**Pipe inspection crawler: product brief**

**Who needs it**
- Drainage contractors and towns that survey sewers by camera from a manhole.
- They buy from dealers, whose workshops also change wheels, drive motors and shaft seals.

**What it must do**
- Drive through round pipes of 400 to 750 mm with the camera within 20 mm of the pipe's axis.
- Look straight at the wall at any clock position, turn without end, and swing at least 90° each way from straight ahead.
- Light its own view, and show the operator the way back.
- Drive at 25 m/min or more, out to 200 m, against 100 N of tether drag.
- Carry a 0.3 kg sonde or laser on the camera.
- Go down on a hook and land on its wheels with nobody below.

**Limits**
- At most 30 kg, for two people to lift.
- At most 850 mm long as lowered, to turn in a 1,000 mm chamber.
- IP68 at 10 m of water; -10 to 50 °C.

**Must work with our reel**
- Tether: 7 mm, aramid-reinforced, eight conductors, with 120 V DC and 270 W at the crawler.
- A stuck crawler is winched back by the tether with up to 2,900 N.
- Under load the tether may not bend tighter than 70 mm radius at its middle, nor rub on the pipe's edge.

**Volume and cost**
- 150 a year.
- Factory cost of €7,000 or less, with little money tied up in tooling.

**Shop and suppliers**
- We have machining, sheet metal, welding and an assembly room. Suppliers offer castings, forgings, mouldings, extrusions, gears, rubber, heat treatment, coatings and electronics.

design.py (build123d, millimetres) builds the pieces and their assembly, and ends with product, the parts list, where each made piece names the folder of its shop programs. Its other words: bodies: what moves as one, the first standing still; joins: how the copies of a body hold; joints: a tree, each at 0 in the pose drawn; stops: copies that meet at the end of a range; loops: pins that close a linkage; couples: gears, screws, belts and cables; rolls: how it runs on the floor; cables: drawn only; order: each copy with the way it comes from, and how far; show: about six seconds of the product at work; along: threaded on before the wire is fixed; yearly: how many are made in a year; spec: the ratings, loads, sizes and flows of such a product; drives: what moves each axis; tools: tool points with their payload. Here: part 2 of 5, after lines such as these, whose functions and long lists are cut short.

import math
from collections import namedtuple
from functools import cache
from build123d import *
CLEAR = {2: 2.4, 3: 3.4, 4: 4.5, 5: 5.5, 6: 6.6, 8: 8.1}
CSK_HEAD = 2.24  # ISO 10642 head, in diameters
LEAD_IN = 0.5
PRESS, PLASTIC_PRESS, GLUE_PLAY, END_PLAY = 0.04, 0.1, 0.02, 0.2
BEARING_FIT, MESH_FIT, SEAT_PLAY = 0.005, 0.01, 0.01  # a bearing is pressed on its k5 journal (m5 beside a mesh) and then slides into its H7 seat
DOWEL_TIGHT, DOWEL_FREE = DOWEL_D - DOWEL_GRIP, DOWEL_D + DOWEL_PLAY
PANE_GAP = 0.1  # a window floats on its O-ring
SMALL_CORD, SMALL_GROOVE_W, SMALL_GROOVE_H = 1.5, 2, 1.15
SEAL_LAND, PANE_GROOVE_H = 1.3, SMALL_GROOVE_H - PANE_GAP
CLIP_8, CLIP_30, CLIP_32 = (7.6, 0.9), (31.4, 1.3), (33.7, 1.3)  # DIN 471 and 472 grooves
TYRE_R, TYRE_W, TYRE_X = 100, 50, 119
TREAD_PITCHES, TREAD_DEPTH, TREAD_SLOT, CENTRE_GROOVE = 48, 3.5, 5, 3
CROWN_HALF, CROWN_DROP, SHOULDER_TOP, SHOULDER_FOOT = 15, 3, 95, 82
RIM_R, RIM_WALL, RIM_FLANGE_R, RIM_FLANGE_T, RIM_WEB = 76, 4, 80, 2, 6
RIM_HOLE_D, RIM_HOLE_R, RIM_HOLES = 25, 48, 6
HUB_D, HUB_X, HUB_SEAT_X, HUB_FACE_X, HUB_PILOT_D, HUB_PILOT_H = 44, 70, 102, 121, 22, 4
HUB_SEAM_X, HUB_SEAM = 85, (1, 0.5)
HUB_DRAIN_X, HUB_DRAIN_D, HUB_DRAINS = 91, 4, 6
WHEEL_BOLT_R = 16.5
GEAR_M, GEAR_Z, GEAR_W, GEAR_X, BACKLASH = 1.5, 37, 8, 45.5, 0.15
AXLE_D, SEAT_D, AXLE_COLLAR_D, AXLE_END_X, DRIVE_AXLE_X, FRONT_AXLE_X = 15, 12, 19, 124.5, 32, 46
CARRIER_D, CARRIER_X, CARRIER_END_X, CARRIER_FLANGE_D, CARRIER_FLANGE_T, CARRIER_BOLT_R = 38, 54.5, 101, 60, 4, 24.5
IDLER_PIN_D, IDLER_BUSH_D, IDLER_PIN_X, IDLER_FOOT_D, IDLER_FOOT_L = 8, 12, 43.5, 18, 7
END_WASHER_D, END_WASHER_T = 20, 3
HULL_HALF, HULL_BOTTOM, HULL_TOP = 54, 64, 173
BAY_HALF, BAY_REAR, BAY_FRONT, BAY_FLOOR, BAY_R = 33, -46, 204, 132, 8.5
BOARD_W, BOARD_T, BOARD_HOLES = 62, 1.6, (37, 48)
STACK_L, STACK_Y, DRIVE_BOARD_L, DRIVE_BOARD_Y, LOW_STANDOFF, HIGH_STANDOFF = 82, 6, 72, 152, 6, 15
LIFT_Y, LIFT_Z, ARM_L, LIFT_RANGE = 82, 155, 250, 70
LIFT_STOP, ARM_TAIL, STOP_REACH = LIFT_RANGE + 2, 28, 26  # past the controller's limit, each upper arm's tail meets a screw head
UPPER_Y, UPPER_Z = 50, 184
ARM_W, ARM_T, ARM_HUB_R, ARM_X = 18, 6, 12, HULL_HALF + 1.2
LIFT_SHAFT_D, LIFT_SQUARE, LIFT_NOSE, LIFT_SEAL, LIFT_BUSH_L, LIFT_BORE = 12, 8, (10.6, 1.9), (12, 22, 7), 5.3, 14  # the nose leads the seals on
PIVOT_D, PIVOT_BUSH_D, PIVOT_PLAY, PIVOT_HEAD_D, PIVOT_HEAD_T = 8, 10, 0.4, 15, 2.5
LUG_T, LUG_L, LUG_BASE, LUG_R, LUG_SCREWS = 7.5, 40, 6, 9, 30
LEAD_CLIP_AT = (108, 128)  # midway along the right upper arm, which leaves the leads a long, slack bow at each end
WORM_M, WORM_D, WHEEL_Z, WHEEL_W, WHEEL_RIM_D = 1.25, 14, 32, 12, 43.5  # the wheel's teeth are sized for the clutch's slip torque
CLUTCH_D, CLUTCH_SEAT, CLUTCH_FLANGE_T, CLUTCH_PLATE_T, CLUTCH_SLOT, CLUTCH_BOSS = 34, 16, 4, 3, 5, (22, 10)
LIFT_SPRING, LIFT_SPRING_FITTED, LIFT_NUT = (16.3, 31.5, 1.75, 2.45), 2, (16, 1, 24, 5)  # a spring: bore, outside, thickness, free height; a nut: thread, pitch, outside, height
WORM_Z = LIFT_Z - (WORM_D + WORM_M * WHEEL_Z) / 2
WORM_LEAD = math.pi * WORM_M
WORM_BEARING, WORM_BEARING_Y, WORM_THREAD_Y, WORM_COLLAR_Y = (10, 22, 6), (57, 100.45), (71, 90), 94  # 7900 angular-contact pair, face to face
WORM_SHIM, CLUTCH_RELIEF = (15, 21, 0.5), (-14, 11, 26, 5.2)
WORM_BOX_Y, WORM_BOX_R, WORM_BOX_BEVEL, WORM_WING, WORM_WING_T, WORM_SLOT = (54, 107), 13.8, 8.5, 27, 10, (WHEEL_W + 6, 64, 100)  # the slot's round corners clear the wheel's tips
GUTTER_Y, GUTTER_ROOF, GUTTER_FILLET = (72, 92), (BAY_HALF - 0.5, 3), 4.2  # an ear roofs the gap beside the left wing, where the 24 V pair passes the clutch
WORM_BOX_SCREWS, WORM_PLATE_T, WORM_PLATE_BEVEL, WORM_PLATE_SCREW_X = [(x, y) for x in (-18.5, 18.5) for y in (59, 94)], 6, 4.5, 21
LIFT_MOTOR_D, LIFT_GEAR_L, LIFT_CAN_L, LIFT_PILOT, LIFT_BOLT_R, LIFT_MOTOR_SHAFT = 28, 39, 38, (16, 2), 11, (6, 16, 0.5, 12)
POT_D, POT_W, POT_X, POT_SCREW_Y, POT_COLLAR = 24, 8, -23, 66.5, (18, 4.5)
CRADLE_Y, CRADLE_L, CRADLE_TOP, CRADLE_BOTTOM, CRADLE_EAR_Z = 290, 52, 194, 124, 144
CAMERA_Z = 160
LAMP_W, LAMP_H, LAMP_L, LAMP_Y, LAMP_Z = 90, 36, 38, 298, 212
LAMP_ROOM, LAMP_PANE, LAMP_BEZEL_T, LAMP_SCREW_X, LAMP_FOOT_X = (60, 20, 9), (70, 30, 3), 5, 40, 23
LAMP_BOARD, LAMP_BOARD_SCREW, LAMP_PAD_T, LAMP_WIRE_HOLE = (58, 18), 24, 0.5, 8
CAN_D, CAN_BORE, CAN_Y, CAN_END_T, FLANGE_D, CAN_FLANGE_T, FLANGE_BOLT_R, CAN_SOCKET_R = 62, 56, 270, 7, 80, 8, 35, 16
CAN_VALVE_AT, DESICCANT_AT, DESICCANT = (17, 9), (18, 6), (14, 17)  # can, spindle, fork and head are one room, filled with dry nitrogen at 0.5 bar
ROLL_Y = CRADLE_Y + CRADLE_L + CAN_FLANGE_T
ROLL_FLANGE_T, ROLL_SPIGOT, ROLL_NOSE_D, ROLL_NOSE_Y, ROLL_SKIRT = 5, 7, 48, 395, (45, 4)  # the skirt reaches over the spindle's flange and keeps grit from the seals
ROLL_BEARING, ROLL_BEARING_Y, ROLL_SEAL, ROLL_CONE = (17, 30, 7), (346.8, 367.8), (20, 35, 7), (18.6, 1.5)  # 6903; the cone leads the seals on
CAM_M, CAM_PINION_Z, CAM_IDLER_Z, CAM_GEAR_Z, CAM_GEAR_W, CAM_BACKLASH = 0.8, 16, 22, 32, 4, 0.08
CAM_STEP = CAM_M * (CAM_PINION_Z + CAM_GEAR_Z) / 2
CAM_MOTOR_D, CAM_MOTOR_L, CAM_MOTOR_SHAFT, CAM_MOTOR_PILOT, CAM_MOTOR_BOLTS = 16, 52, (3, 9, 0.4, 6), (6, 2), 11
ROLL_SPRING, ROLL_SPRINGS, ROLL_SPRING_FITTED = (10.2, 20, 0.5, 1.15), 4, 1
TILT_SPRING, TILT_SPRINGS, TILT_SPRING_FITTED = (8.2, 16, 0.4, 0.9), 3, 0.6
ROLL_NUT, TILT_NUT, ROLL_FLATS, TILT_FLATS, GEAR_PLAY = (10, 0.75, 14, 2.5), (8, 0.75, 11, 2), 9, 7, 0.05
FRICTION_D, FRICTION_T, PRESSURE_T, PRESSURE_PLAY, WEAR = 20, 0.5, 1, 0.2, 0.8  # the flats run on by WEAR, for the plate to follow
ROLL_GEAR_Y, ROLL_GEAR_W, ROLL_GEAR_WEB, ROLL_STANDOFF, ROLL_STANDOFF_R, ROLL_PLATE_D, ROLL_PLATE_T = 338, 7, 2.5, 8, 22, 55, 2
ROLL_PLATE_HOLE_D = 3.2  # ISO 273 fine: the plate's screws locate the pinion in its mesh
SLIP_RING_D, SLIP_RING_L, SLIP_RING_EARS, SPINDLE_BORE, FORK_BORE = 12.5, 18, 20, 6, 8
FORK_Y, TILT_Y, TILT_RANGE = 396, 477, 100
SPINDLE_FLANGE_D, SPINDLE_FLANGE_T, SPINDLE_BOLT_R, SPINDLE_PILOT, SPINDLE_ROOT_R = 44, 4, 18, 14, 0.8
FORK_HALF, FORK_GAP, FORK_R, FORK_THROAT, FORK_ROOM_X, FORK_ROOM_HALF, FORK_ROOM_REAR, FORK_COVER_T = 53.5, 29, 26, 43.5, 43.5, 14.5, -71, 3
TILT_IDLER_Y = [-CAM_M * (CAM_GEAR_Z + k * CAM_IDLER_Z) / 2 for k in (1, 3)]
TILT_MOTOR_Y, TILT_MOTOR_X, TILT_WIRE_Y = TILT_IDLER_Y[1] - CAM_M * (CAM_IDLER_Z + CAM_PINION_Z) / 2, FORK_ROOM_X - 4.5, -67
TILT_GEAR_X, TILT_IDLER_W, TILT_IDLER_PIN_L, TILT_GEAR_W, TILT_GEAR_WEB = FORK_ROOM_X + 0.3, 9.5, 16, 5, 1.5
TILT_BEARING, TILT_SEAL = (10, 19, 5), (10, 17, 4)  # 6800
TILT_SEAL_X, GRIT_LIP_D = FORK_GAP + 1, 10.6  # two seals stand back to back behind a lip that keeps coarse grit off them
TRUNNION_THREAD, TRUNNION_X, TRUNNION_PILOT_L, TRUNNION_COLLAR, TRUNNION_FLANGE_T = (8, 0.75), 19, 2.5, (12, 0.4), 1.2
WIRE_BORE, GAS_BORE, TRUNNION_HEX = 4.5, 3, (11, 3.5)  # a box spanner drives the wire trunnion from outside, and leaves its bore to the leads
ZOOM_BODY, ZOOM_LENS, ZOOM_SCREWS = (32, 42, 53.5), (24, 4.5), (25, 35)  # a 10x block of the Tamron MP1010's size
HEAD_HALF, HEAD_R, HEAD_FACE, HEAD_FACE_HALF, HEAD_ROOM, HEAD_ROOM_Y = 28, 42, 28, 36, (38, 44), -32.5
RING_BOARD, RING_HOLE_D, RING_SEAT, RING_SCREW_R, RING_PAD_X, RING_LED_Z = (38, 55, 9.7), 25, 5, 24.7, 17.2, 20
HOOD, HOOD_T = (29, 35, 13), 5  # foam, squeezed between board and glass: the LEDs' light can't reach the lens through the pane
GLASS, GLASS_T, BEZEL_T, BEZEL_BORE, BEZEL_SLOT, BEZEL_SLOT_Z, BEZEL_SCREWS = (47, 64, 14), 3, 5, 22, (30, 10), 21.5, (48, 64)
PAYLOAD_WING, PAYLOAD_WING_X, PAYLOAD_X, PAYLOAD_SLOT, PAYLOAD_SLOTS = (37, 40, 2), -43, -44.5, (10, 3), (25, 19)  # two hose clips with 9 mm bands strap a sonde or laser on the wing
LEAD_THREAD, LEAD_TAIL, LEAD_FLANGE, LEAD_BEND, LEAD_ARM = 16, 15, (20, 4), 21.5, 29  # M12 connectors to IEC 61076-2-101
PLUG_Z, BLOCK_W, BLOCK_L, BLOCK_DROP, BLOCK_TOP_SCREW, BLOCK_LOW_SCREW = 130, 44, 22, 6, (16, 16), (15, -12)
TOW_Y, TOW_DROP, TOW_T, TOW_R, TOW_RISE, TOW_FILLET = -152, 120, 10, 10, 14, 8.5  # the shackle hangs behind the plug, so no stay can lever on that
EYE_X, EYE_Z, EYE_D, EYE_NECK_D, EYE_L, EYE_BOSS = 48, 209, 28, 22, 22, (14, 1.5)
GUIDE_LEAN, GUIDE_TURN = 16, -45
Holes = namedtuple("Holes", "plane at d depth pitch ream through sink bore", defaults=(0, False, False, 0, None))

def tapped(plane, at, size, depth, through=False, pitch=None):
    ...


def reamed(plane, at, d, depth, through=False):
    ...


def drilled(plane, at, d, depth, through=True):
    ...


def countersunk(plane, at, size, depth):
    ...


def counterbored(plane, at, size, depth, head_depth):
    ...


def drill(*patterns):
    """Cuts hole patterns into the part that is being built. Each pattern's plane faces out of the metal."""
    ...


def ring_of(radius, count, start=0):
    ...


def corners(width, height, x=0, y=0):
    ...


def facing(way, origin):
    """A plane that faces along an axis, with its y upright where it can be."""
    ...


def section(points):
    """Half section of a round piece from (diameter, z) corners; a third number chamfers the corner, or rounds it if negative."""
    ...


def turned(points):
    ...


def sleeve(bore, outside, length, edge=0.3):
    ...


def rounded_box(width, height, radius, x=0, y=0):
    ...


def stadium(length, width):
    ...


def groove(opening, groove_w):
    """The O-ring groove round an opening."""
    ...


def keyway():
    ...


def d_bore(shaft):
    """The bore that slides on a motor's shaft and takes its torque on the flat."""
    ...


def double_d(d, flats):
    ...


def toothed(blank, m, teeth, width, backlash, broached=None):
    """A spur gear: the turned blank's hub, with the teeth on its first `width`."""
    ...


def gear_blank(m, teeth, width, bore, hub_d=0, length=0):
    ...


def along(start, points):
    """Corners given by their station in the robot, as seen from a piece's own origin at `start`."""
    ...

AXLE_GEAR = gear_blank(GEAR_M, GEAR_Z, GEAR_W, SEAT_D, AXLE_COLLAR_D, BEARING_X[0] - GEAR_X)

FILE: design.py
IDLER_GEAR = gear_blank(GEAR_M, GEAR_Z, GEAR_W, IDLER_BUSH_D)


def make_axle_gear():
    return toothed(AXLE_GEAR, GEAR_M, GEAR_Z, GEAR_W, BACKLASH, keyway())


def make_idler_gear():
    return toothed(IDLER_GEAR, GEAR_M, GEAR_Z, GEAR_W, BACKLASH)


IDLER_CLIP_X = GEAR_X - 0.1 - CLIP_8[1]
IDLER_PIN = along(IDLER_PIN_X, [
    (0, IDLER_PIN_X), (IDLER_PIN_D - 0.04, IDLER_PIN_X, 0.3), (IDLER_PIN_D - 0.04, IDLER_CLIP_X), (CLIP_8[0], IDLER_CLIP_X), (CLIP_8[0], IDLER_CLIP_X + CLIP_8[1]),
    (IDLER_PIN_D - 0.04, IDLER_CLIP_X + CLIP_8[1]), (IDLER_PIN_D - 0.04, GEAR_X + GEAR_W + 0.1), (11, GEAR_X + GEAR_W + 0.1), (11, HULL_HALF),
    (IDLER_FOOT_D + PRESS, HULL_HALF, 0.3), (IDLER_FOOT_D + PRESS, HULL_HALF + IDLER_FOOT_L, LEAD_IN), (0, HULL_HALF + IDLER_FOOT_L)])


def make_idler_pin():
    return turned(IDLER_PIN)


END_WASHER = sleeve(CLEAR[5], END_WASHER_D, END_WASHER_T)


def make_end_washer():
    return turned(END_WASHER)


# ================================================================ wheels
HUB_SEAM_D = HUB_D - 2 * HUB_SEAM[1]
HUB = along(HUB_X, [(CARRIER_D + 1, HUB_X, LEAD_IN), (HUB_D, HUB_X, LEAD_IN), (HUB_D, HUB_SEAM_X), (HUB_SEAM_D, HUB_SEAM_X), (HUB_SEAM_D, HUB_SEAM_X + HUB_SEAM[0]),
                    (HUB_D, HUB_SEAM_X + HUB_SEAM[0]), (HUB_D, HUB_FACE_X, LEAD_IN), (HUB_PILOT_D - 0.05, HUB_FACE_X),
                    (HUB_PILOT_D - 0.05, HUB_FACE_X + HUB_PILOT_H, LEAD_IN), (SEAT_D, HUB_FACE_X + HUB_PILOT_H), (SEAT_D, HUB_SEAT_X, 0.3), (CARRIER_D + 1, HUB_SEAT_X)])
HUB_TAPS = tapped(Plane.XY.offset(HUB_FACE_X - HUB_X), ring_of(WHEEL_BOLT_R, 4, 45), 5, 11.5)
HUB_DRAIN_HOLES = [drilled(Plane((x, y, HUB_DRAIN_X - HUB_X), (0, 0, 1), (x, y, 0)), [(0, 0)], HUB_DRAIN_D, (HUB_D - CARRIER_D) / 2) for x, y in ring_of(HUB_D / 2, HUB_DRAINS, 30)]


def make_hub_spacer():
    with BuildPart() as hub:  # its skirt shields the seals from grit, and sheds what gets under it through a ring of holes
        revolve(section(HUB), Axis.Z)
        extrude(keyway(), HUB_FACE_X + HUB_PILOT_H - HUB_X, mode=Mode.SUBTRACT)
        drill(HUB_TAPS, *HUB_DRAIN_HOLES)
    return hub.part


RIM_IN, RIM_OUT, RIM_BORE = TYRE_X - TYRE_W / 2, TYRE_X + TYRE_W / 2, 2 * (RIM_R - RIM_WALL)
RIM = along(TYRE_X, [(RIM_BORE, RIM_IN - RIM_FLANGE_T, LEAD_IN), (2 * RIM_FLANGE_R, RIM_IN - RIM_FLANGE_T, LEAD_IN), (2 * RIM_FLANGE_R, RIM_IN), (2 * RIM_R, RIM_IN),
                     (2 * RIM_R, RIM_OUT, LEAD_IN), (RIM_BORE, RIM_OUT, LEAD_IN), (RIM_BORE, HUB_FACE_X + RIM_WEB, -3), (HUB_PILOT_D, HUB_FACE_X + RIM_WEB, LEAD_IN),
                     (HUB_PILOT_D, HUB_FACE_X, LEAD_IN), (RIM_BORE, HUB_FACE_X, -3)])
RIM_FACE = Plane.XY.offset(HUB_FACE_X + RIM_WEB - TYRE_X)
RIM_BOLTS = drilled(RIM_FACE, ring_of(WHEEL_BOLT_R, 4, 45), CLEAR[5], RIM_WEB)
RIM_DRAINS = [Holes(face, ring_of(RIM_HOLE_R, RIM_HOLES), RIM_HOLE_D, RIM_WEB, through=True, sink=RIM_HOLE_D + 2 * LEAD_IN)  # fingers lift a wheel by these, so both mouths are chamfered
              for face in (RIM_FACE, facing("-Z", (0, 0, HUB_FACE_X - TYRE_X)))]


def make_rim():
    with BuildPart() as rim:
        revolve(section(RIM), Axis.Z)
        drill(RIM_BOLTS, *RIM_DRAINS)
    return rim.part


def tread(side):
    """Sections of a crown bar and of a shoulder knob, on one side of the centre groove."""
    edge, root = TYRE_R - CROWN_DROP, TYRE_R - CROWN_DROP - TREAD_DEPTH
    with BuildSketch(Plane.XZ) as bar:
        with BuildLine():
            Polyline((TYRE_R, side * CENTRE_GROOVE / 2), (root - 4, side * CENTRE_GROOVE / 2), (root - 4, side * CROWN_HALF), (edge, side * CROWN_HALF))
            TangentArc((TYRE_R, side * CENTRE_GROOVE / 2), (edge, side * CROWN_HALF), tangent=(0, side))
        make_face()
    with BuildSketch(Plane.XZ) as knob:
        with BuildLine():
            Polyline((SHOULDER_TOP, side * (CROWN_HALF + 1)), (SHOULDER_FOOT, side * (CROWN_HALF + 1)), (SHOULDER_FOOT, side * TYRE_W / 2))
            TangentArc((SHOULDER_FOOT, side * TYRE_W / 2), (SHOULDER_TOP, side * (CROWN_HALF + 1)), tangent=(1, 0))
        make_face()
    return bar.sketch, knob.sketch


def make_tyre():
    step, root, wall = 360 / TREAD_PITCHES, TYRE_R - TREAD_DEPTH, TYRE_W / 2 - 1
    lug = step - math.degrees(TREAD_SLOT / TYRE_R)
    with BuildPart() as tyre:
        with BuildSketch(Plane.XZ):
            with BuildLine():
                Polyline((RIM_FLANGE_R, wall), (RIM_FLANGE_R - 1, TYRE_W / 2 - LEAD_IN), (RIM_R, TYRE_W / 2 - LEAD_IN), (RIM_R, -TYRE_W / 2), (RIM_FLANGE_R, -TYRE_W / 2), (RIM_FLANGE_R, -wall))
                for side in (-1, 1):
                    ThreePointArc((RIM_FLANGE_R, side * wall), (SHOULDER_FOOT + 6, side * (CROWN_HALF + 5.5)), (SHOULDER_TOP - 0.5, side * CROWN_HALF))
                ThreePointArc((SHOULDER_TOP - 0.5, -CROWN_HALF), (root, 0), (SHOULDER_TOP - 0.5, CROWN_HALF))
            make_face()
        revolve(axis=Axis.Z)
        lugs = []
        for side in (-1, 1):
            for row, outline in enumerate(tread(side)):
                one = Solid.revolve(outline.face(), lug, Axis.Z)
                lugs += [one.rotate(Axis.Z, step * (k + (row + (side > 0)) % 2 / 2) - lug / 2) for k in range(TREAD_PITCHES)]
        add(lugs)
    return tyre.part


# ================================================================ lift
WORM_TIP, WORM_ROOT, WORM_JOURNAL = WORM_D + 2 * WORM_M, WORM_D - 2.5 * WORM_M, WORM_BEARING[0] + MESH_FIT
WORM_BLANK = along(LIFT_Y, [
    (0, WORM_BEARING_Y[0]), (WORM_JOURNAL, WORM_BEARING_Y[0], LEAD_IN), (WORM_JOURNAL, WORM_BEARING_Y[0] + WORM_BEARING[2]), (13, WORM_BEARING_Y[0] + WORM_BEARING[2], 0.3),
    (13, WORM_THREAD_Y[0] - 6), (WORM_ROOT - 0.4, WORM_THREAD_Y[0] - 6), (WORM_ROOT - 0.4, WORM_THREAD_Y[0]), (WORM_TIP, WORM_THREAD_Y[0]), (WORM_TIP, WORM_THREAD_Y[1]),
    (WORM_ROOT - 0.4, WORM_THREAD_Y[1]), (WORM_ROOT - 0.4, WORM_COLLAR_Y), (13, WORM_COLLAR_Y), (13, WORM_BEARING_Y[1], 0.3), (WORM_JOURNAL, WORM_BEARING_Y[1]),
    (WORM_JOURNAL, WORM_BOX_Y[1] - 0.5, LEAD_IN), (0, WORM_BOX_Y[1] - 0.5)])
WORM_END, WORM_SOCKET_L = Plane.XY.offset(WORM_BOX_Y[1] - 0.5 - LIFT_Y), 10
WORM_PILOT = drilled(WORM_END, [(0, 0)], 5, WORM_SOCKET_L + 3, False)  # ahead of the broach, with room for its chips
WORM_GAP = WORM_LEAD / 2 + 0.1 - 2.5 * WORM_M * math.tan(math.radians(20))  # width of the groove's floor


def make_worm():
    flare, over = (WORM_TIP + 1 - WORM_ROOT) / 2 * math.tan(math.radians(20)), WORM_TIP / 2 + 0.5
    gap = [(WORM_ROOT / 2, -WORM_GAP / 2), (over, -WORM_GAP / 2 - flare), (over, WORM_GAP / 2 + flare), (WORM_ROOT / 2, WORM_GAP / 2)]
    turn = Solid.sweep(Face(Wire.make_polygon([(0, r, z) for r, z in gap])), Wire([Edge.make_helix(WORM_LEAD, WORM_LEAD, WORM_D / 2).rotate(Axis.Z, 90)]), is_frenet=True)
    thread = Solid.make_cylinder(WORM_TIP / 2, WORM_THREAD_Y[1] - WORM_THREAD_Y[0], Plane.XY.offset(WORM_THREAD_Y[0] - LIFT_Y))
    for k in range(-4, 3):
        thread = thread.cut(turn.moved(Pos(0, 0, k * WORM_LEAD)))
    with BuildPart() as worm:
        revolve(section([p for p in WORM_BLANK if p[0] != WORM_TIP]), Axis.Z)
        add(thread)
        drill(WORM_PILOT)
        extrude(WORM_END * d_bore(LIFT_MOTOR_SHAFT), -WORM_SOCKET_L, mode=Mode.SUBTRACT)
    return worm.part


CLUTCH_PLATE_X = -WHEEL_W / 2 - CLUTCH_PLATE_T
CLUTCH_NUT_X, CLUTCH_BOSS_X = CLUTCH_PLATE_X - LIFT_SPRING_FITTED - LIFT_SPRING[2], WHEEL_W / 2 + CLUTCH_FLANGE_T
CLUTCH_END, CLUTCH_SLOT_END, WHEEL_PIN_X = CLUTCH_NUT_X - LIFT_NUT[3] - 0.55, 0.2 - WHEEL_W / 2, CLUTCH_BOSS_X + CLUTCH_BOSS[1] / 2
CLUTCH_HUB = [(LIFT_SHAFT_D, CLUTCH_END, 0.3), (CLUTCH_SEAT, CLUTCH_END, LEAD_IN), (CLUTCH_SEAT, WHEEL_W / 2), (CLUTCH_D, WHEEL_W / 2, 0.3), (CLUTCH_D, CLUTCH_BOSS_X, 0.3),
              (CLUTCH_BOSS[0], CLUTCH_BOSS_X), (CLUTCH_BOSS[0], CLUTCH_BOSS_X + CLUTCH_BOSS[1], 0.3), (LIFT_SHAFT_D, CLUTCH_BOSS_X + CLUTCH_BOSS[1], 0.3)]
WHEEL_PIN = drilled(Plane((0, CLUTCH_BOSS[0] / 2, WHEEL_PIN_X), (1, 0, 0), (0, 1, 0)), [(0, 0)], 4, CLUTCH_BOSS[0])


def clutch_slot():
    return Plane.XY.offset(CLUTCH_END) * rounded_box(CLUTCH_SEAT + 6, CLUTCH_SLOT, 2.2)


def make_lift_clutch_hub():
    with BuildPart() as hub:
        revolve(section(CLUTCH_HUB), Axis.Z)
        extrude(clutch_slot(), CLUTCH_SLOT_END - CLUTCH_END, mode=Mode.SUBTRACT)
        drill(WHEEL_PIN)
    return hub.part


def clutch_plate_outline():
    with BuildSketch() as outline:  # two tabs in the hub's slot keep it from turning the nut
        Circle(CLUTCH_D / 2)
        Circle(CLUTCH_SEAT / 2 + 0.15, mode=Mode.SUBTRACT)
        with PolarLocations(LIFT_SHAFT_D / 2 + 0.3, 2):
            Rectangle(3, CLUTCH_SLOT - 0.3, align=(Align.MIN, Align.CENTER))
    return outline.sketch


def make_lift_clutch_plate():
    with BuildPart() as plate:
        extrude(clutch_plate_outline(), CLUTCH_PLATE_T)
    return plate.part


WING_TOP, WORM_BOX_BORE, WHEEL_SLOT_DEPTH = BAY_FLOOR + WORM_WING_T - WORM_Z, 18, 9
WING, WORM_BOX_FRONT = Plane.XY.offset(WING_TOP), facing("+Y", (0, WORM_BOX_Y[1] - LIFT_Y, 0))
WORM_PLATE_SCREWS = [(k * WORM_PLATE_SCREW_X, WING_TOP - WORM_WING_T / 2) for k in (-1, 1)]
WORM_BOX_HOLES = [drilled(WING, [(x, y - LIFT_Y) for x, y in WORM_BOX_SCREWS], CLEAR[4], WORM_WING_T), tapped(WING, [(POT_X, POT_SCREW_Y - LIFT_Y)], 3, WORM_WING_T, True)]
WORM_BOX_TAPS = tapped(WORM_BOX_FRONT, WORM_PLATE_SCREWS, 4, 8.2)


def worm_box_outline(bevel=WORM_BOX_BEVEL):
    """Wings that lie on the bay's floor, and a keel that is bevelled to pass between the drive motors."""
    with BuildSketch() as outline:
        Rectangle(2 * WORM_BOX_R, 2 * WORM_BOX_R)
        chamfer(outline.vertices().group_by(Axis.Y)[0], bevel)
        with Locations((0, WING_TOP - WORM_WING_T / 2)):
            Rectangle(2 * WORM_WING, WORM_WING_T)
    return outline.sketch


def wheel_slot():
    width, start, end = WORM_SLOT
    return WING * rounded_box(width, end - start, 3.5, y=(start + end) / 2 - LIFT_Y)


def clutch_relief():
    left, right, length, _ = CLUTCH_RELIEF
    return WING * rounded_box(right - left, length, 3.5, x=(left + right) / 2)


def wing_plan():
    """The wings from above, with the ear over the gutter."""
    with BuildSketch() as outline:
        for left, (start, end) in ((WORM_WING, WORM_BOX_Y), (GUTTER_ROOF[0], GUTTER_Y)):
            with Locations((-left, start - LIFT_Y)):
                Rectangle(left + WORM_WING, end - start, align=Align.MIN)
        fillet(outline.vertices().group_by(Axis.X)[1].sort_by(Axis.Y)[1:3], GUTTER_FILLET)
        fillet(outline.vertices().group_by(Axis.X)[0], 1)
    return WING * outline.sketch


def make_worm_housing():
    with BuildPart() as housing:
        extrude(WORM_BOX_FRONT * worm_box_outline(), WORM_BOX_Y[0] - WORM_BOX_Y[1])
        extrude(wing_plan(), GUTTER_ROOF[1], dir=(0, 0, -1))
        with Locations(WORM_BOX_FRONT):
            CounterBoreHole(WORM_BOX_BORE / 2, (WORM_BEARING[1] + SEAT_PLAY) / 2, WORM_BOX_Y[1] - WORM_BEARING_Y[0])
        extrude(wheel_slot(), -WHEEL_SLOT_DEPTH, mode=Mode.SUBTRACT)
        extrude(clutch_relief(), -CLUTCH_RELIEF[3], mode=Mode.SUBTRACT)
        drill(*WORM_BOX_HOLES, WORM_BOX_TAPS)
    return housing.part


LIFT_MOTOR_SEAT = reamed(Plane.XY.offset(WORM_PLATE_T), [(0, 0)], LIFT_PILOT[0] + 0.1, WORM_PLATE_T, True)
LIFT_MOTOR_SCREWS = countersunk(Plane.XY.offset(WORM_PLATE_T), ring_of(LIFT_BOLT_R, 4, 45), 3, WORM_PLATE_T)
WORM_PLATE_HOLES = drilled(Plane.XY.offset(WORM_PLATE_T), WORM_PLATE_SCREWS, CLEAR[4], WORM_PLATE_T)


def make_lift_motor_plate():
    with BuildPart() as plate:
        extrude(worm_box_outline(WORM_PLATE_BEVEL), WORM_PLATE_T)
        drill(LIFT_MOTOR_SEAT, LIFT_MOTOR_SCREWS, WORM_PLATE_HOLES)
    return plate.part


SHAFT_END_X, SHAFT_SQUARE = ARM_X + ARM_T - 0.3, LIFT_SQUARE - 0.08
LIFT_JOURNAL, LIFT_JOURNAL_X = LIFT_SHAFT_D - 0.03, ARM_X - LIFT_NOSE[1]
LIFT_SHAFT = [(0, -SHAFT_END_X), (LIFT_NOSE[0], -SHAFT_END_X, LEAD_IN), (LIFT_NOSE[0], -ARM_X), (LIFT_JOURNAL, -LIFT_JOURNAL_X), (LIFT_JOURNAL, LIFT_JOURNAL_X),
              (LIFT_NOSE[0], ARM_X), (LIFT_NOSE[0], SHAFT_END_X, LEAD_IN), (0, SHAFT_END_X)]
LIFT_SHAFT_TAPS = [tapped(facing(way, (0, 0, k * SHAFT_END_X)), [(0, 0)], 5, 12) for way, k in (("-Z", -1), ("+Z", 1))]
LIFT_SHAFT_PIN = drilled(Plane((0, LIFT_SHAFT_D / 2, WHEEL_PIN_X), (1, 0, 0), (0, 1, 0)), [(0, 0)], 4, LIFT_SHAFT_D)


def make_lift_shaft():
    with BuildPart() as shaft:
        revolve(section(LIFT_SHAFT), Axis.Z)
        for k in (-1, 1):
            with BuildSketch(Plane.XY.offset(k * ARM_X)):
                Circle(LIFT_SHAFT_D)
                Rectangle(SHAFT_SQUARE, SHAFT_SQUARE, mode=Mode.SUBTRACT)
            extrude(amount=k * ARM_T, mode=Mode.SUBTRACT)
        drill(*LIFT_SHAFT_TAPS, LIFT_SHAFT_PIN)
    return shaft.part


LIFT_BUSH_BORE, LIFT_BUSH_D = LIFT_SHAFT_D + 0.05 + PLASTIC_PRESS, LIFT_SEAL[1] + PLASTIC_PRESS  # the press closes the bore; the arm shuts the flange in
LIFT_BUSH = [(LIFT_BUSH_BORE, 0, 0.3), (LIFT_BUSH_D, 0, LEAD_IN), (LIFT_BUSH_D, LIFT_BUSH_L), (LIFT_SEAL[1] + 4, LIFT_BUSH_L),
             (LIFT_SEAL[1] + 4, LIFT_BUSH_L + 1), (LIFT_BUSH_BORE, LIFT_BUSH_L + 1, 0.3)]


def make_lift_bush():
    return turned(LIFT_BUSH)


def arm_outline(hub_r=0, tail=0):
    with BuildSketch() as outline:
        with Locations(((ARM_L - tail) / 2, 0)):
            SlotCenterToCenter(ARM_L + tail, ARM_W)
        if hub_r > ARM_W / 2:
            Circle(hub_r)
            fillet([v for v in outline.vertices() if 0 < v.X < hub_r and abs(v.Y) > 1], 10)
    return outline.sketch


LOWER_ARM_BORE, UPPER_ARM_BORES = (reamed(Plane.XY.offset(ARM_T), at, PIVOT_BUSH_D, ARM_T, True) for at in ([(ARM_L, 0)], [(0, 0), (ARM_L, 0)]))
LEAD_CLIP_TAPS = tapped(Plane.XY.offset(ARM_T), [(x, 0) for x in LEAD_CLIP_AT], 5, ARM_T, True)


def make_lower_arm():
    with BuildPart() as arm:
        extrude(arm_outline(ARM_HUB_R), ARM_T)
        Box(LIFT_SQUARE, LIFT_SQUARE, 3 * ARM_T, mode=Mode.SUBTRACT)
        drill(LOWER_ARM_BORE)
    return arm.part


def make_upper_arm():
    with BuildPart() as arm:
        extrude(arm_outline(tail=ARM_TAIL), ARM_T)
        drill(UPPER_ARM_BORES, LEAD_CLIP_TAPS)
    return arm.part


PIVOT_L = ARM_X + ARM_T + PIVOT_PLAY - HULL_HALF
PIVOT_END = PIVOT_L + PIVOT_HEAD_T
PIVOT_SLEEVE = [(CLEAR[5], 0), (PIVOT_D - 0.05, 0, 0.3), (PIVOT_D - 0.05, PIVOT_L), (PIVOT_HEAD_D, PIVOT_L), (PIVOT_HEAD_D, PIVOT_END, LEAD_IN),
                (CSK_HEAD * 5, PIVOT_END), (CLEAR[5], PIVOT_END - (CSK_HEAD * 5 - CLEAR[5]) / 2)]


def make_pivot_sleeve():
    return turned(PIVOT_SLEEVE)


LUG_TAP = tapped(Plane.XY.offset(LUG_T), [(0, UPPER_Z - HULL_TOP)], 5, LUG_T, True)
LUG_HOLES = drilled(Plane((0, LUG_BASE, LUG_T / 2), (1, 0, 0), (0, 1, 0)), [(k * LUG_SCREWS / 2, 0) for k in (-1, 1)], CLEAR[4], LUG_BASE)


def lug_outline():
    with BuildSketch() as outline:
        Rectangle(LUG_L, LUG_BASE, align=(Align.CENTER, Align.MIN))
        Rectangle(2 * LUG_R, UPPER_Z - HULL_TOP, align=(Align.CENTER, Align.MIN))
        with Locations((0, UPPER_Z - HULL_TOP)):
            Circle(LUG_R)
        fillet([v for v in outline.vertices() if abs(v.Y - LUG_BASE) < 0.01 and abs(v.X) < LUG_R + 1], 2.2)
    return outline.sketch


def make_pivot_lug():
    with BuildPart() as lug:
        extrude(lug_outline(), LUG_T)
        drill(LUG_TAP, LUG_HOLES)
    return lug.part


# ================================================================ cradle and lamp; the cradle's origin is on the camera's axis, in its rear face
CRADLE_PIVOTS = [(LIFT_Y + ARM_L - CRADLE_Y, LIFT_Z - CAMERA_Z), (UPPER_Y + ARM_L - CRADLE_Y, UPPER_Z - CAMERA_Z)]
CRADLE_FRONT, CRADLE_BORE = facing("+Y", (0, CRADLE_L, 0)), CAN_D + 0.2
LAMP_FEET = [(k * LAMP_FOOT_X, LAMP_Y + 12 - CRADLE_Y) for k in (-1, 1)]
CAN_SCREWS, LOCKING_SCREWS = ring_of(FLANGE_BOLT_R, 2, 90), ring_of(FLANGE_BOLT_R, 2, 60) + ring_of(FLANGE_BOLT_R, 2, 120)  # all clear of the fork
CRADLE_SIDE_TAPS = [tapped(facing(way, (k * HULL_HALF, 0, 0)), [(k * y, z) for y, z in CRADLE_PIVOTS], 5, 8) for way, k in (("+X", 1), ("-X", -1))]
CRADLE_FRONT_TAPS = tapped(CRADLE_FRONT, LOCKING_SCREWS, 4, 8.5)
CRADLE_TOP_TAPS = tapped(Plane.XY.offset(CRADLE_TOP - CAMERA_Z), LAMP_FEET, 4, 8.2)


def cradle_outline():
    top, ear, bottom = (z - CAMERA_Z for z in (CRADLE_TOP, CRADLE_EAR_Z, CRADLE_BOTTOM))
    with BuildSketch(CRADLE_FRONT) as outline:
        Polygon((-HULL_HALF, top), (-HULL_HALF, ear), (ear - bottom - HULL_HALF, bottom), (HULL_HALF - ear + bottom, bottom), (HULL_HALF, ear), (HULL_HALF, top), align=None)
        fillet(outline.vertices(), 3)
    return outline.sketch

def make_cradle():
    with BuildPart() as cradle:
        extrude(cradle_outline(), -CRADLE_L)
        with Locations(CRADLE_FRONT):
            Hole(CRADLE_BORE / 2)
        drill(*CRADLE_SIDE_TAPS, CRADLE_FRONT_TAPS, CRADLE_TOP_TAPS)
    return cradle.part


LAMP_FRONT, LAMP_TOP = Plane.XY.offset(LAMP_L), Plane((0, LAMP_H / 2, 0), (-1, 0, 0), (0, 1, 0))
LAMP_SEAT, LAMP_RECESS = LAMP_L - LAMP_PANE[2] - PANE_GAP, (LAMP_PANE[0] + 0.5, LAMP_PANE[1] + 0.5)
LAMP_FLOOR = LAMP_SEAT - LAMP_ROOM[2]
LAMP_SCREWS = [(k * LAMP_SCREW_X, 0) for k in (-1, 1)]
LAMP_BOARD_SCREWS = [(k * LAMP_BOARD_SCREW, 0) for k in (-1, 1)]
LAMP_FRONT_HOLES = [tapped(LAMP_FRONT, LAMP_SCREWS, 4, 8.5), tapped(Plane.XY.offset(LAMP_FLOOR), LAMP_BOARD_SCREWS, 2, 5.2), drilled(Plane.XY.offset(LAMP_FLOOR), [(0, 0)], LAMP_WIRE_HOLE, LAMP_FLOOR)]
LAMP_SOCKET = tapped(facing("-Z", (0, 0, 0)), [(0, 0)], LEAD_THREAD, LEAD_TAIL + 2.5, pitch=1.5)
LAMP_FOOT_HOLES = counterbored(LAMP_TOP, [(x, y + CRADLE_Y - LAMP_Y) for x, y in LAMP_FEET], 4, LAMP_H, 23)


def make_lamp_housing():
    with BuildPart() as lamp:
        extrude(stadium(LAMP_W, LAMP_H), LAMP_L)
        chamfer(lamp.edges().group_by(Axis.Z)[0], 1.5)
        chamfer(lamp.edges().group_by(Axis.Z)[-1], LEAD_IN)
        seat = Plane.XY.offset(LAMP_SEAT)
        extrude(seat * stadium(*LAMP_RECESS), LAMP_L, mode=Mode.SUBTRACT)
        extrude(seat * stadium(*LAMP_ROOM[:2]), -LAMP_ROOM[2], mode=Mode.SUBTRACT)
        extrude(seat * groove(stadium(*LAMP_ROOM[:2]), SMALL_GROOVE_W), PANE_GROOVE_H, dir=(0, 0, -1), mode=Mode.SUBTRACT)
        drill(*LAMP_FRONT_HOLES, LAMP_SOCKET, LAMP_FOOT_HOLES)
    return lamp.part


LAMP_BEZEL_HOLES = drilled(Plane.XY.offset(LAMP_BEZEL_T), LAMP_SCREWS, CLEAR[4], LAMP_BEZEL_T)


def lamp_bezel_outline():
    with BuildSketch() as outline:
        SlotOverall(LAMP_W - 1, LAMP_H - 1)
        SlotOverall(*LAMP_ROOM[:2], mode=Mode.SUBTRACT)
    return outline.sketch


def make_lamp_bezel():
    with BuildPart() as bezel:  # stiff enough to squeeze the O-ring midway between its two screws
        extrude(lamp_bezel_outline(), LAMP_BEZEL_T)
        drill(LAMP_BEZEL_HOLES)
    return bezel.part


# ================================================================ camera: roll unit
CAN_FLANGE_Y = ROLL_Y - CAN_FLANGE_T
CAN = along(CAN_Y, [(0, CAN_Y), (CAN_D, CAN_Y, 2), (CAN_D, CAN_FLANGE_Y), (FLANGE_D, CAN_FLANGE_Y, LEAD_IN), (FLANGE_D, ROLL_Y, LEAD_IN), (CAN_BORE, ROLL_Y, 0.8),
                    (CAN_BORE, CAN_Y + CAN_END_T), (0, CAN_Y + CAN_END_T)])
CAN_FACE = Plane.XY.offset(ROLL_Y - CAN_Y)
CAN_HOLES = [tapped(CAN_FACE, CAN_SCREWS, 3, CAN_FLANGE_T, True), drilled(CAN_FACE, LOCKING_SCREWS, CLEAR[4], CAN_FLANGE_T)]
CAN_SOCKET = tapped(facing("-Z", (0, 0, 0)), ring_of(CAN_SOCKET_R, 1, -135), LEAD_THREAD, CAN_END_T, True, 1.5)
CAN_VALVE = tapped(CAN_SOCKET.plane, [CAN_VALVE_AT], 8, CAN_END_T, True, 1)


def make_camera_can():
    with BuildPart() as can:
        revolve(section(CAN), Axis.Z)
        drill(*CAN_HOLES, CAN_SOCKET, CAN_VALVE)
    return can.part


ROLL_START, ROLL_SHOULDER_Y, ROLL_MOUTH_Y = ROLL_Y - ROLL_SPIGOT, ROLL_BEARING_Y[1] + ROLL_BEARING[2], ROLL_NOSE_Y - ROLL_SKIRT[1]
ROLL_SEAL_Y, ROLL_CLIP_Y = ROLL_SHOULDER_Y + ROLL_CONE[1], ROLL_BEARING_Y[0]
ROLL_RING_Y, ROLL_RING_ROOT, ROLL_BORE = ROLL_Y - 4, CAN_BORE - 2 * SMALL_GROOVE_H, ROLL_BEARING[1] + SEAT_PLAY
ROLL_HOUSING = along(ROLL_START, [
    (CAN_BORE - 0.06, ROLL_START, LEAD_IN), (CAN_BORE - 0.06, ROLL_RING_Y - 1), (ROLL_RING_ROOT, ROLL_RING_Y - 1), (ROLL_RING_ROOT, ROLL_RING_Y + 1), (CAN_BORE - 0.06, ROLL_RING_Y + 1),
    (CAN_BORE - 0.06, ROLL_Y), (FLANGE_D, ROLL_Y, LEAD_IN), (FLANGE_D, ROLL_Y + ROLL_FLANGE_T, LEAD_IN), (ROLL_NOSE_D, ROLL_Y + ROLL_FLANGE_T, -2), (ROLL_NOSE_D, ROLL_NOSE_Y, 0.3),
    (ROLL_SKIRT[0], ROLL_NOSE_Y, 0.3), (ROLL_SKIRT[0], ROLL_MOUTH_Y), (ROLL_SEAL[1], ROLL_MOUTH_Y, LEAD_IN), (ROLL_SEAL[1], ROLL_SEAL_Y), (26, ROLL_SEAL_Y), (26, ROLL_SHOULDER_Y),
    (ROLL_BORE, ROLL_SHOULDER_Y), (ROLL_BORE, ROLL_CLIP_Y), (CLIP_30[0], ROLL_CLIP_Y), (CLIP_30[0], ROLL_CLIP_Y - CLIP_30[1]), (ROLL_BORE, ROLL_CLIP_Y - CLIP_30[1]),
    (ROLL_BORE, ROLL_START, LEAD_IN)])
ROLL_FACE = Plane.XY.offset(ROLL_Y + ROLL_FLANGE_T - ROLL_START)
ROLL_POSTS = ring_of(ROLL_STANDOFF_R, 3, 90)
ROLL_HOLES = [drilled(ROLL_FACE, CAN_SCREWS, CLEAR[3], ROLL_FLANGE_T), drilled(ROLL_FACE, LOCKING_SCREWS, CLEAR[4], ROLL_FLANGE_T)]
ROLL_POST_TAPS = tapped(facing("-Z", (0, 0, 0)), [(x, -y) for x, y in ROLL_POSTS], 3, 7)


def make_roll_housing():
    with BuildPart() as housing:
        revolve(section(ROLL_HOUSING), Axis.Z)
        drill(*ROLL_HOLES, ROLL_POST_TAPS)
    return housing.part


ROLL_PLATE_HOLES = drilled(Plane.XY.offset(ROLL_PLATE_T), ROLL_POSTS, ROLL_PLATE_HOLE_D, ROLL_PLATE_T)
ROLL_MOTOR_SEAT = reamed(Plane.XY.offset(ROLL_PLATE_T), [(0, -CAM_STEP)], CAM_MOTOR_PILOT[0] + 0.05, ROLL_PLATE_T, True)
ROLL_MOTOR_SCREWS = drilled(Plane.XY.offset(ROLL_PLATE_T), [(k * CAM_MOTOR_BOLTS / 2, -CAM_STEP) for k in (-1, 1)], CLEAR[2], ROLL_PLATE_T)
SLIP_RING_SCREWS = tapped(Plane.XY.offset(ROLL_PLATE_T), ring_of(SLIP_RING_EARS / 2, 2), 2, ROLL_PLATE_T, True)


def roll_plate_outline():
    with BuildSketch() as outline:
        Circle(ROLL_PLATE_D / 2)
        Circle((ROLL_NUT[0] + 1) / 2, mode=Mode.SUBTRACT)
    return outline.sketch


def make_roll_motor_plate():
    with BuildPart() as plate:
        extrude(roll_plate_outline(), ROLL_PLATE_T)
        drill(ROLL_PLATE_HOLES, ROLL_MOTOR_SEAT, SLIP_RING_SCREWS, ROLL_MOTOR_SCREWS)
    return plate.part


SPINDLE_FLANGE_Y, ROLL_JOURNAL = FORK_Y - SPINDLE_FLANGE_T, ROLL_BEARING[0] + BEARING_FIT
ROLL_HUB_Y = ROLL_BEARING_Y[0] - FRICTION_T
ROLL_WEB_Y = ROLL_HUB_Y - ROLL_GEAR_WEB
ROLL_PRESSURE_Y = ROLL_WEB_Y - FRICTION_T - PRESSURE_T
ROLL_NUT_Y = ROLL_PRESSURE_Y - ROLL_SPRINGS * ROLL_SPRING_FITTED
SPINDLE_Y = ROLL_NUT_Y - ROLL_NUT[3] - 0.3
ROLL_FLATS_L = ROLL_PRESSURE_Y + PRESSURE_T + WEAR - SPINDLE_Y
SPINDLE = along(SPINDLE_Y, [
    (SPINDLE_BORE, SPINDLE_Y, LEAD_IN), (ROLL_NUT[0], SPINDLE_Y, LEAD_IN), (ROLL_NUT[0], ROLL_BEARING_Y[0] + 0.3), (ROLL_JOURNAL, ROLL_BEARING_Y[0] + 0.3, 0.3),
    (ROLL_JOURNAL, ROLL_SHOULDER_Y), (ROLL_CONE[0], ROLL_SHOULDER_Y), (ROLL_SEAL[0], ROLL_SEAL_Y), (ROLL_SEAL[0], SPINDLE_FLANGE_Y, -SPINDLE_ROOT_R), (SPINDLE_FLANGE_D, SPINDLE_FLANGE_Y, 0.3),
    (SPINDLE_FLANGE_D, FORK_Y, 0.3), (SPINDLE_PILOT - 0.04, FORK_Y), (SPINDLE_PILOT - 0.04, FORK_Y + 4, LEAD_IN), (SPINDLE_BORE, FORK_Y + 4, LEAD_IN)])
SPINDLE_SCREWS = countersunk(facing("-Z", (0, 0, SPINDLE_FLANGE_Y - SPINDLE_Y)), ring_of(SPINDLE_BOLT_R, 4, 45), 3, SPINDLE_FLANGE_T)


def make_spindle():
    with BuildPart() as spindle:
        revolve(section(SPINDLE), Axis.Z)
        with BuildSketch():
            with GridLocations(0, ROLL_FLATS + 2, 1, 2):
                Rectangle(ROLL_NUT[0], 2)
        extrude(amount=ROLL_FLATS_L, mode=Mode.SUBTRACT)
        drill(SPINDLE_SCREWS)
    return spindle.part


ROLL_SPACER = sleeve(ROLL_BEARING[0] + 0.1, 20, ROLL_BEARING_Y[1] - ROLL_BEARING_Y[0] - ROLL_BEARING[2])


def make_roll_spacer():
    return turned(ROLL_SPACER)


CAM_GEAR_TIP, ROLL_GEAR_BORE, TILT_GEAR_BORE = CAM_M * (CAM_GEAR_Z + 2), ROLL_NUT[0] + GEAR_PLAY, TILT_NUT[0] + GEAR_PLAY
RECESS_D, COLLAR_X = FRICTION_D + 1, FORK_ROOM_X + TRUNNION_COLLAR[1]
ROLL_GEAR = along(ROLL_GEAR_Y, [(RECESS_D, ROLL_GEAR_Y), (CAM_GEAR_TIP, ROLL_GEAR_Y), (CAM_GEAR_TIP, ROLL_GEAR_Y + ROLL_GEAR_W), (RECESS_D, ROLL_GEAR_Y + ROLL_GEAR_W),
                                (RECESS_D, ROLL_HUB_Y, 0.3), (ROLL_GEAR_BORE, ROLL_HUB_Y, 0.3), (ROLL_GEAR_BORE, ROLL_WEB_Y), (RECESS_D, ROLL_WEB_Y)])
TILT_FLANGE_X = COLLAR_X + TRUNNION_FLANGE_T
TILT_HUB_X = TILT_FLANGE_X + FRICTION_T
TILT_PRESSURE_X = TILT_HUB_X + TILT_GEAR_WEB + FRICTION_T
TILT_NUT_X = TILT_PRESSURE_X + PRESSURE_T + TILT_SPRINGS * TILT_SPRING_FITTED
TILT_GEAR = [*gear_blank(CAM_M, CAM_GEAR_Z, TILT_GEAR_W, TILT_GEAR_BORE)[:3], (RECESS_D, TILT_GEAR_W), (RECESS_D, TILT_GEAR_WEB), (TILT_GEAR_BORE, TILT_GEAR_WEB)]
TILT_IDLER = gear_blank(CAM_M, CAM_IDLER_Z, TILT_IDLER_W, DOWEL_FREE)
CAMERA_PINION = [p[:2] for p in gear_blank(CAM_M, CAM_PINION_Z, CAM_GEAR_W, 2.2)]


def make_roll_gear():
    return toothed(ROLL_GEAR, CAM_M, CAM_GEAR_Z, ROLL_GEAR_W, CAM_BACKLASH)


def make_tilt_gear():
    return toothed(TILT_GEAR, CAM_M, CAM_GEAR_Z, TILT_GEAR_W, CAM_BACKLASH)


def pressure_plate_outline(nut, flats):
    with BuildSketch() as outline:  # it turns with the shaft, so only friction washers slide, and the nut stays as set
        Circle(FRICTION_D / 2)
        add(double_d(nut[0] + PRESSURE_PLAY, flats + PRESSURE_PLAY), mode=Mode.SUBTRACT)
    return outline.sketch


def make_roll_pressure_plate():
    with BuildPart() as plate:
        extrude(pressure_plate_outline(ROLL_NUT, ROLL_FLATS), PRESSURE_T)
    return plate.part


def make_tilt_pressure_plate():
    with BuildPart() as plate:
        extrude(pressure_plate_outline(TILT_NUT, TILT_FLATS), PRESSURE_T)
    return plate.part


def make_tilt_idler():
    return toothed(TILT_IDLER, CAM_M, CAM_IDLER_Z, TILT_IDLER_W, CAM_BACKLASH)


def make_camera_pinion():
    return toothed(CAMERA_PINION, CAM_M, CAM_PINION_Z, CAM_GEAR_W, CAM_BACKLASH, d_bore(CAM_MOTOR_SHAFT))


# ================================================================ camera: fork and head; their origin is where the two axes cross
FORK_REAR, TILT_MOTOR_BORE, PILOT_DEPTH, TILT_SEAT_DEPTHS = FORK_Y - TILT_Y, CAM_MOTOR_D + 0.5, 4.5, (TILT_BEARING[2], TILT_BEARING[2] + END_PLAY)
FORK_BACK = facing("-Y", (0, FORK_REAR, 0))
CHEEKS = [facing("+X", (0, 0, 0)), Plane((0, 0, 0), (0, 1, 0), (-1, 0, 0))]  # x runs forward on both
FORK_SCREWS = [(y, k * 21.5) for y in (FORK_REAR + 6, FORK_REAR / 2 + 3, 0) for k in (-1, 1)] + [(21.5, 0)]
FORK_COVER_TAPS = [tapped(cheek.offset(FORK_HALF), FORK_SCREWS, 3, 6) for cheek in CHEEKS]
TILT_MOTOR_SCREWS = counterbored(CHEEKS[0].offset(FORK_ROOM_X), [(TILT_MOTOR_Y, k * CAM_MOTOR_BOLTS / 2) for k in (-1, 1)], 2, FORK_ROOM_X - TILT_MOTOR_X, 2.5)
FORK_GEAR_HOLES = [TILT_MOTOR_SCREWS, reamed(CHEEKS[0].offset(FORK_ROOM_X), [(TILT_MOTOR_Y, 0)], CAM_MOTOR_PILOT[0] + 0.05, FORK_ROOM_X - TILT_MOTOR_X, True),
                   reamed(CHEEKS[0].offset(FORK_ROOM_X), [(y, 0) for y in TILT_IDLER_Y], DOWEL_TIGHT, TILT_IDLER_PIN_L - TILT_IDLER_W + 0.5)]
FORK_WIRE_HOLE = drilled(CHEEKS[1].offset(FORK_ROOM_X), [(TILT_WIRE_Y, 0)], 6, FORK_ROOM_X + 3, False)
FORK_BACK_HOLES = [tapped(FORK_BACK, ring_of(SPINDLE_BOLT_R, 4, 45), 3, 7), drilled(FORK_BACK, [(0, 0)], FORK_BORE, TILT_WIRE_Y - FORK_REAR + 1, False)]


def fork_side(rear=FORK_REAR, half=FORK_R, radius=2):
    """Round about the tilt axis and square at the rear: the outline of a cheek, its cover and the room in it."""
    with BuildSketch() as outline:
        Circle(half)
        Rectangle(-rear, 2 * half, align=(Align.MAX, Align.CENTER))
        fillet(outline.vertices().group_by(Axis.X)[0], radius)
    return outline.sketch


def fork_room():
    return fork_side(FORK_ROOM_REAR, FORK_ROOM_HALF, 5.5)


def make_fork():
    with BuildPart() as fork:
        extrude(CHEEKS[0] * fork_side(), FORK_HALF, both=True)
        with Locations((0, -FORK_THROAT)):
            Box(2 * FORK_GAP, FORK_THROAT + FORK_R, 2 * FORK_R, align=(Align.CENTER, Align.MIN, Align.CENTER), mode=Mode.SUBTRACT)
        for cheek, seat_depth in zip(CHEEKS, TILT_SEAT_DEPTHS):
            extrude(cheek.offset(FORK_ROOM_X) * fork_room(), FORK_HALF, dir=cheek.z_dir, mode=Mode.SUBTRACT)
            extrude(cheek.offset(FORK_HALF) * groove(fork_room(), SMALL_GROOVE_W), SMALL_GROOVE_H, dir=-cheek.z_dir, mode=Mode.SUBTRACT)
            with BuildSketch(cheek.offset(FORK_ROOM_X)):
                Circle((TILT_BEARING[1] + SEAT_PLAY) / 2)
            extrude(amount=-seat_depth, mode=Mode.SUBTRACT)
            with Locations(cheek.offset(FORK_ROOM_X)):
                CounterBoreHole(GRIT_LIP_D / 2, TILT_SEAL[1] / 2, FORK_ROOM_X - TILT_SEAL_X, depth=FORK_ROOM_X)
        with BuildSketch(CHEEKS[0].offset(TILT_MOTOR_X)):  # the tilt motor goes in from the left
            with Locations((TILT_MOTOR_Y, 0)):
                Circle(TILT_MOTOR_BORE / 2)
        extrude(amount=-2 * FORK_HALF, mode=Mode.SUBTRACT)
        with Locations(FORK_BACK):
            CounterBoreHole(SPINDLE_PILOT / 2, SPINDLE_PILOT / 2 + SMALL_GROOVE_W, SMALL_GROOVE_H, depth=PILOT_DEPTH)
        drill(*FORK_COVER_TAPS, *FORK_GEAR_HOLES, FORK_WIRE_HOLE, *FORK_BACK_HOLES)
    return fork.part


FORK_COVER_SCREWS = countersunk(Plane.XY.offset(FORK_COVER_T), FORK_SCREWS, 3, FORK_COVER_T)


def make_fork_cover():
    with BuildPart() as cover:
        extrude(fork_side(), FORK_COVER_T)
        drill(FORK_COVER_SCREWS)
    return cover.part


TILT_JOURNAL, TRUNNION_SEAT_X = TILT_BEARING[0] + BEARING_FIT, HEAD_HALF - TRUNNION_PILOT_L
TRUNNION_RELIEF_X = TRUNNION_SEAT_X - 1.2


def trunnion_profile(bore, *end):
    """It screws home in the head, centred by its journal, locked and sealed with anaerobic compound; warmed, it comes out again for new seals. They run on its hardened, ground track."""
    peg = TRUNNION_THREAD[0]
    return along(TRUNNION_X, [
        (bore, TRUNNION_X, 0.3), (peg, TRUNNION_X, LEAD_IN), (peg, TRUNNION_RELIEF_X), (peg - 1, TRUNNION_RELIEF_X), (peg - 1, TRUNNION_SEAT_X), (TILT_JOURNAL, TRUNNION_SEAT_X, LEAD_IN),
        (TILT_JOURNAL, FORK_ROOM_X), (TRUNNION_COLLAR[0], FORK_ROOM_X), (TRUNNION_COLLAR[0], COLLAR_X), *end, (bore, end[-1][1], LEAD_IN)])


TILT_END_X, WIRE_END_X, HEX_BLANK_D = TILT_NUT_X + TILT_NUT[3] + 0.5, COLLAR_X + TRUNNION_HEX[1], 12.5
TILT_FLATS_L = TILT_END_X - TILT_PRESSURE_X + WEAR
DRIVE_TRUNNION = trunnion_profile(GAS_BORE, (FRICTION_D, COLLAR_X), (FRICTION_D, TILT_FLANGE_X), (TILT_NUT[0], TILT_FLANGE_X), (TILT_NUT[0], TILT_END_X, LEAD_IN))
WIRE_TRUNNION = trunnion_profile(WIRE_BORE, (HEX_BLANK_D, COLLAR_X), (HEX_BLANK_D, WIRE_END_X, LEAD_IN))


def make_drive_trunnion():
    with BuildPart() as trunnion:  # its flats take a spanner first, and then the clutch's plate
        revolve(section(DRIVE_TRUNNION), Axis.Z)
        with BuildSketch(Plane.XY.offset(TILT_END_X - TRUNNION_X)):
            with GridLocations(0, TILT_FLATS + 2, 1, 2):
                Rectangle(TILT_NUT[0], 2)
        extrude(amount=-TILT_FLATS_L, mode=Mode.SUBTRACT)
    return trunnion.part


def make_wire_trunnion():
    with BuildPart() as trunnion:
        revolve(section(WIRE_TRUNNION), Axis.Z)
        with BuildSketch(Plane.XY.offset(COLLAR_X - TRUNNION_X)):
            Circle(HEX_BLANK_D)
            RegularPolygon(TRUNNION_HEX[0] / 2, 6, major_radius=False, mode=Mode.SUBTRACT)
        extrude(amount=TRUNNION_HEX[1], mode=Mode.SUBTRACT)
    return trunnion.part


HEAD_FRONT = facing("+Y", (0, HEAD_FACE, 0))
RING_SCREWS, CAMERA_SCREWS = ring_of(RING_SCREW_R, 2, 90), corners(*ZOOM_SCREWS)
HEAD_TAPS = [tapped(HEAD_FRONT, corners(*BEZEL_SCREWS), 3, 6), tapped(HEAD_FRONT.offset(-RING_SEAT), RING_SCREWS, 2, 5.2)]
HEAD_PILOT_D = TILT_JOURNAL + GLUE_PLAY
TRUNNION_TAPS = [tapped(cheek.offset(TRUNNION_SEAT_X), [(0, 0)], TRUNNION_THREAD[0], TRUNNION_SEAT_X - HEAD_ROOM[0] / 2, True, TRUNNION_THREAD[1]) for cheek in CHEEKS]


def grown(box, by):
    """A rounded box, larger all round."""
    return rounded_box(box[0] + 2 * by, box[1] + 2 * by, box[2] + by)


def ring_seat():
    return grown(RING_BOARD, 0.3)


def head_outline():
    """A drum that runs out along tangents to its face."""
    turn = math.atan2(HEAD_FACE_HALF, HEAD_FACE) + math.acos(HEAD_R / math.hypot(HEAD_FACE, HEAD_FACE_HALF))
    y, z = HEAD_R * math.cos(turn), HEAD_R * math.sin(turn)
    with BuildSketch() as outline:
        with BuildLine():
            Polyline((y, -z), (HEAD_FACE, -HEAD_FACE_HALF), (HEAD_FACE, HEAD_FACE_HALF), (y, z))
            ThreePointArc((y, z), (-HEAD_R, 0), (y, -z))
        make_face()
    return CHEEKS[0] * outline.sketch


def head_room():
    return HEAD_FRONT * rounded_box(*HEAD_ROOM, 6.5)


def make_head():
    with BuildPart() as head:
        extrude(head_outline(), HEAD_HALF, both=True)
        extrude(head_room(), HEAD_ROOM_Y - HEAD_FACE, mode=Mode.SUBTRACT)
        extrude(HEAD_FRONT * ring_seat(), -RING_SEAT, mode=Mode.SUBTRACT)
        extrude(HEAD_FRONT * groove(ring_seat(), SMALL_GROOVE_W), PANE_GROOVE_H, dir=(0, -1, 0), mode=Mode.SUBTRACT)
        with BuildSketch(*[cheek.offset(TRUNNION_SEAT_X) for cheek in CHEEKS]):
            Circle(HEAD_PILOT_D / 2)
        extrude(amount=TRUNNION_PILOT_L, mode=Mode.SUBTRACT)
        drill(*HEAD_TAPS, *TRUNNION_TAPS)
    return head.part


BEZEL_HOLES = countersunk(Plane.XY.offset(BEZEL_T), corners(*BEZEL_SCREWS), 3, BEZEL_T)


def bezel_outline():
    return rounded_box(2 * HEAD_HALF, 2 * HEAD_FACE_HALF, 4)


def bezel_openings():
    """One for the lens and one for each row of LEDs, so that no lit drop on the glass lies before the lens."""
    with BuildSketch() as openings:
        Circle(BEZEL_BORE / 2)
        with GridLocations(0, 2 * BEZEL_SLOT_Z, 1, 2):
            SlotOverall(*BEZEL_SLOT)
    return openings.sketch


def make_bezel():
    with BuildPart() as bezel:
        extrude(bezel_outline(), BEZEL_T)
        extrude(grown(GLASS, 0.2), GLASS_T + PANE_GAP, mode=Mode.SUBTRACT)
        extrude(bezel_openings(), BEZEL_T, mode=Mode.SUBTRACT)
        chamfer(bezel.edges().group_by(Axis.Z)[-1], LEAD_IN)
        drill(BEZEL_HOLES)
        extrude(Plane.XY.offset(BEZEL_T) * rounded_box(*PAYLOAD_WING[:2], 2.5, x=PAYLOAD_WING_X), -PAYLOAD_WING[2])  # it passes over the fork's cheek as the head tilts
        for x, y in corners(*PAYLOAD_SLOTS, x=PAYLOAD_X):
            extrude(Pos(x, y) * Rot(0, 0, 90) * stadium(*PAYLOAD_SLOT), BEZEL_T, mode=Mode.SUBTRACT)
    return bezel.part


def make_lens_hood():
    with BuildPart() as hood:  # unloaded, so it is drawn into the glass by as much as it is squeezed
        extrude(rounded_box(*HOOD), HOOD_T)
        Hole(ZOOM_LENS[0] / 2)
    return hood.part


# ================================================================ circuit boards
def board(outline, holes, hole_d, window=0):
    with BuildPart() as pcb:
        extrude(outline, BOARD_T)
        with Locations(*holes):
            Hole(hole_d / 2)
        if window:
            Hole(window / 2)
    return pcb.part


def make_power_board():
    return board(rounded_box(BOARD_W, STACK_L, 3), corners(*BOARD_HOLES), 3.2)


def make_control_board():
    return board(rounded_box(BOARD_W, STACK_L, 3), corners(*BOARD_HOLES), 3.2)


def make_drive_board():
    return board(rounded_box(BOARD_W, DRIVE_BOARD_L, 3), corners(*BOARD_HOLES), 3.2)


def make_lamp_board():
    return board(stadium(*LAMP_BOARD), LAMP_BOARD_SCREWS, 2.2)


def make_ring_light_board():
    return board(rounded_box(*RING_BOARD), RING_SCREWS + CAMERA_SCREWS, 2.2, RING_HOLE_D)


# ================================================================ tether connector block and guide
BLOCK_FACE = facing("-Y", (0, -BLOCK_L, 0))
ROD_AXIS = Pos(EYE_X, TOW_Y, EYE_Z) * Rot(0, GUIDE_LEAN, 0)
